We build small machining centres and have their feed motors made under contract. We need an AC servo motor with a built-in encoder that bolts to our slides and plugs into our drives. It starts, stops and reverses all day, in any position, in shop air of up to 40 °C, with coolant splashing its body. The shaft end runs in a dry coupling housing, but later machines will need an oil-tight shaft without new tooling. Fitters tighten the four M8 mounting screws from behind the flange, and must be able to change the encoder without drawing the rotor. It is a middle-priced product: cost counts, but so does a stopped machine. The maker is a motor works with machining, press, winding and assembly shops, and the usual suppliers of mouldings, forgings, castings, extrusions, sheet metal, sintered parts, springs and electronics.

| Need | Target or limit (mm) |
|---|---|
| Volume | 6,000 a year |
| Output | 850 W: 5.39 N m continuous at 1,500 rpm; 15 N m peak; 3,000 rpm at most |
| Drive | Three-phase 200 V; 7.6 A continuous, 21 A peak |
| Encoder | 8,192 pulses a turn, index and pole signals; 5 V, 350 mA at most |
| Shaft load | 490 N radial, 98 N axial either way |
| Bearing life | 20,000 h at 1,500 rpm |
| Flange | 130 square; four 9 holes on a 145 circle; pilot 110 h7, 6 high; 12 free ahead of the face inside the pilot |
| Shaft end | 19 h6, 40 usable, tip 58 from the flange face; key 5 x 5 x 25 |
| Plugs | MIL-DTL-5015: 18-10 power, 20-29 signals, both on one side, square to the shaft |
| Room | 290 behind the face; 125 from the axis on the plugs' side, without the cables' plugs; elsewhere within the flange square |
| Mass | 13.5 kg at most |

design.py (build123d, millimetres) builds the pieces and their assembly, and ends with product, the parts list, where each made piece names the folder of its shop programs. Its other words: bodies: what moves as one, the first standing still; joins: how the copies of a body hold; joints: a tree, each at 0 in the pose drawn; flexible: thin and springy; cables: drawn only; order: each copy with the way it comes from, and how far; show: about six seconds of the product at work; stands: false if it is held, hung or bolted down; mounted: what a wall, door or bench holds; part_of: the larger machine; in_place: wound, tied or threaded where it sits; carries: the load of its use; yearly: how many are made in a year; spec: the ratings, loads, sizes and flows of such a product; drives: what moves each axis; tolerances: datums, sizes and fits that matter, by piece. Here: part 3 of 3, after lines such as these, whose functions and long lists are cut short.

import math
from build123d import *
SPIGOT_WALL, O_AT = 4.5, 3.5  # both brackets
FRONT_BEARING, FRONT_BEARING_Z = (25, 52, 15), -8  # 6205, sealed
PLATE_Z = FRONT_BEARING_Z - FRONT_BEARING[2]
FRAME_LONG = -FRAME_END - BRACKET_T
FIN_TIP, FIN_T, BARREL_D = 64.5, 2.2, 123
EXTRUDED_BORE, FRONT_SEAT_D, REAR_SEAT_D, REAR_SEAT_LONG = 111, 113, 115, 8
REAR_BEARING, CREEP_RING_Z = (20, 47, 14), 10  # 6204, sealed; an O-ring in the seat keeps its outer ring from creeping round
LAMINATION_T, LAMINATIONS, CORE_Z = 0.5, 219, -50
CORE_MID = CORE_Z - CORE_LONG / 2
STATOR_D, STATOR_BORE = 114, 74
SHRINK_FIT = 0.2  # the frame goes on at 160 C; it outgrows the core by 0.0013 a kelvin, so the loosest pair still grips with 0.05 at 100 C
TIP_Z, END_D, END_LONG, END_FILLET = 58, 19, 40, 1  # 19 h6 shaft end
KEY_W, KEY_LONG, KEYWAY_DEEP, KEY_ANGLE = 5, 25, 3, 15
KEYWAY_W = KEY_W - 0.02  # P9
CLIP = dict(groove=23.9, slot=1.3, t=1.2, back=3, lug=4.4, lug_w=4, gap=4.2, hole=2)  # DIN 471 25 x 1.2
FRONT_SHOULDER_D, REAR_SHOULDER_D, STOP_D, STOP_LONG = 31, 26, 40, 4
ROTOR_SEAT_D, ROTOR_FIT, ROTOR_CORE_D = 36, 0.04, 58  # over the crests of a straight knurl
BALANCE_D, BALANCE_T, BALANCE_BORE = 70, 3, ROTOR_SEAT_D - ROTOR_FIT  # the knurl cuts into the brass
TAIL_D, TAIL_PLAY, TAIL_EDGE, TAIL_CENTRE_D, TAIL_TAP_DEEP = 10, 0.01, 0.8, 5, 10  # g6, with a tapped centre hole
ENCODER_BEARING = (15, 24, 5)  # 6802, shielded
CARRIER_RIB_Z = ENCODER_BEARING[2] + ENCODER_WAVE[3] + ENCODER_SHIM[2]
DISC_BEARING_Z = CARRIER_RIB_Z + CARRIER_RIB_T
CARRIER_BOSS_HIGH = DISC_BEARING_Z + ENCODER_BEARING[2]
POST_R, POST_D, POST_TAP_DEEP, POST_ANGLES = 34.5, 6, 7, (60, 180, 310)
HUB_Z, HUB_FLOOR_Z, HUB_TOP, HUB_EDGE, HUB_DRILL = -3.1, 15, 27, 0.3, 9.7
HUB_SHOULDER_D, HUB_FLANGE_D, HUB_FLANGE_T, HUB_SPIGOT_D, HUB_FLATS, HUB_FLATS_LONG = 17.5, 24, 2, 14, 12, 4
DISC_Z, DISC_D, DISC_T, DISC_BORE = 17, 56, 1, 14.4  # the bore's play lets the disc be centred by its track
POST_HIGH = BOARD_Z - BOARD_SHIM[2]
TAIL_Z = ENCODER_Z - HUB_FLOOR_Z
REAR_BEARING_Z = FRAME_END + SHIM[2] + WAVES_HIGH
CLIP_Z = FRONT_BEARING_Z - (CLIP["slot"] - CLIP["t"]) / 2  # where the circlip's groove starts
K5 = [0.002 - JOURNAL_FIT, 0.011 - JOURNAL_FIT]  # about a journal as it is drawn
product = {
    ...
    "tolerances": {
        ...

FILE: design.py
        "Frame": {"general": "ISO 2768-mK", "datums": [[0, FIN_TIP - 3, 0], [STATOR_D / 2, 0, CORE_MID]], "features": [
            {"at": [STATOR_D / 2, 0, CORE_MID], "size": "H7"},
            {"at": [FRONT_SEAT_D / 2, 0, -O_AT], "size": "H7", "position": 0.03},
            {"at": [REAR_SEAT_D / 2, 0, O_AT - FRAME_LONG], "size": "H7", "position": 0.03},
            {"at": [0, FIN_TIP - 3, -FRAME_LONG], "place": 0.1}]},
        "Shaft": {"general": "ISO 2768-mK", "datums": [[FRONT_SHOULDER_D / 2 - 1.5, 0, PLATE_Z], [FRONT_BEARING[0] / 2, 0, FRONT_BEARING_Z - 5]], "features": [
            {"at": [-END_D / 2, 0, TIP_Z - END_LONG / 2], "size": "h6", "position": 0.02, "ra": 0.8},
            {"at": [FRONT_BEARING[0] / 2, 0, FRONT_BEARING_Z - 5], "size": K5, "ra": 0.4},
            {"at": [REAR_BEARING[0] / 2, 0, REAR_BEARING_Z + 5], "size": K5, "position": 0.02, "ra": 0.4},
            {"at": [ROTOR_SEAT_D / 2, 0, CORE_MID], "size": "js7", "position": 0.05},
            {"at": [TAIL_D / 2, 0, TAIL_Z + 5], "size": "js6", "position": 0.015, "ra": 0.8},
            *[{"at": [END_D / 2 - 1.5, side * KEYWAY_W / 2, TIP_Z - KEY_LONG / 2], "place": 0.01} for side in (1, -1)],
            {"at": [CLIP["groove"] / 2 + 0.3, 0, CLIP_Z + CLIP["slot"]], "place": 0.04},
            *[{"at": at, "place": 0.1} for at in ([REAR_SHOULDER_D / 2 - 1.5, 0, REAR_BEARING_Z + REAR_BEARING[2]], [TAIL_D / 2 - 1.5, 0, TAIL_Z])]]},
        # Both laminations come from carbide dies that are ground to size, and cut with 0.03 of clearance
        "Stator lamination": {"general": "ISO 2768-fH", "datums": [[STATOR_D / 2 - 2, 0, 0], [(STATOR_D + SHRINK_FIT) / 2, 0, -LAMINATION_T / 2]], "features": [
            {"at": [(STATOR_D + SHRINK_FIT) / 2, 0, -LAMINATION_T / 2], "size": "js7"}]},
        "Rotor lamination": {"general": "ISO 2768-fH", "datums": [[ROTOR_CORE_D / 2 - 2, 0, 0], [ROTOR_SEAT_D / 2, 0, LAMINATION_T / 2]], "features": [
            {"at": [ROTOR_SEAT_D / 2, 0, LAMINATION_T / 2], "size": "H7"}]},
        "Balancing plate": {"general": "ISO 2768-mK", "datums": [[BALANCE_D / 2 - 2, 0, 0], [BALANCE_BORE / 2, 0, BALANCE_T / 2]], "features": [
            {"at": [BALANCE_BORE / 2, 0, BALANCE_T / 2], "size": "H8"}]},
        "Encoder hub": {"general": "ISO 2768-fH", "datums": [[HUB_SHOULDER_D / 2 - 0.5, 0, CARRIER_BOSS_HIGH], [ENCODER_BEARING[0] / 2, 0, DISC_BEARING_Z]], "features": [
            {"at": [ENCODER_BEARING[0] / 2, 0, DISC_BEARING_Z], "size": [-0.009, 0.003], "ra": 0.8},  # k6
            {"at": [TAIL_D / 2, 0, DISC_BEARING_Z], "size": "H7", "position": 0.02},
            {"at": [HUB_FLANGE_D / 2 - 2, 0, DISC_Z], "place": 0.03},
            {"at": [TAIL_D / 2 - 1.5, 0, HUB_FLOOR_Z], "place": 0.1}]},
        "Encoder carrier": {"general": "ISO 2768-mK", "datums": [[ENCODER_BEARING[1] / 2 - 0.5, 0, DISC_BEARING_Z], [ENCODER_BEARING[1] / 2, 0, DISC_BEARING_Z + 2]], "features": [
            {"at": [ENCODER_BEARING[1] / 2, 0, DISC_BEARING_Z + 2], "size": "H6", "ra": 0.8},
            {"at": [ENCODER_BEARING[1] / 2, 0, 2], "size": "H6", "position": 0.02, "ra": 0.8},
            {"at": [ENCODER_BEARING[1] / 2 - 0.5, 0, CARRIER_RIB_Z], "place": 0.05},
            {"at": [-POST_R - 2, 0, POST_HIGH], "place": 0.03}]}},
}
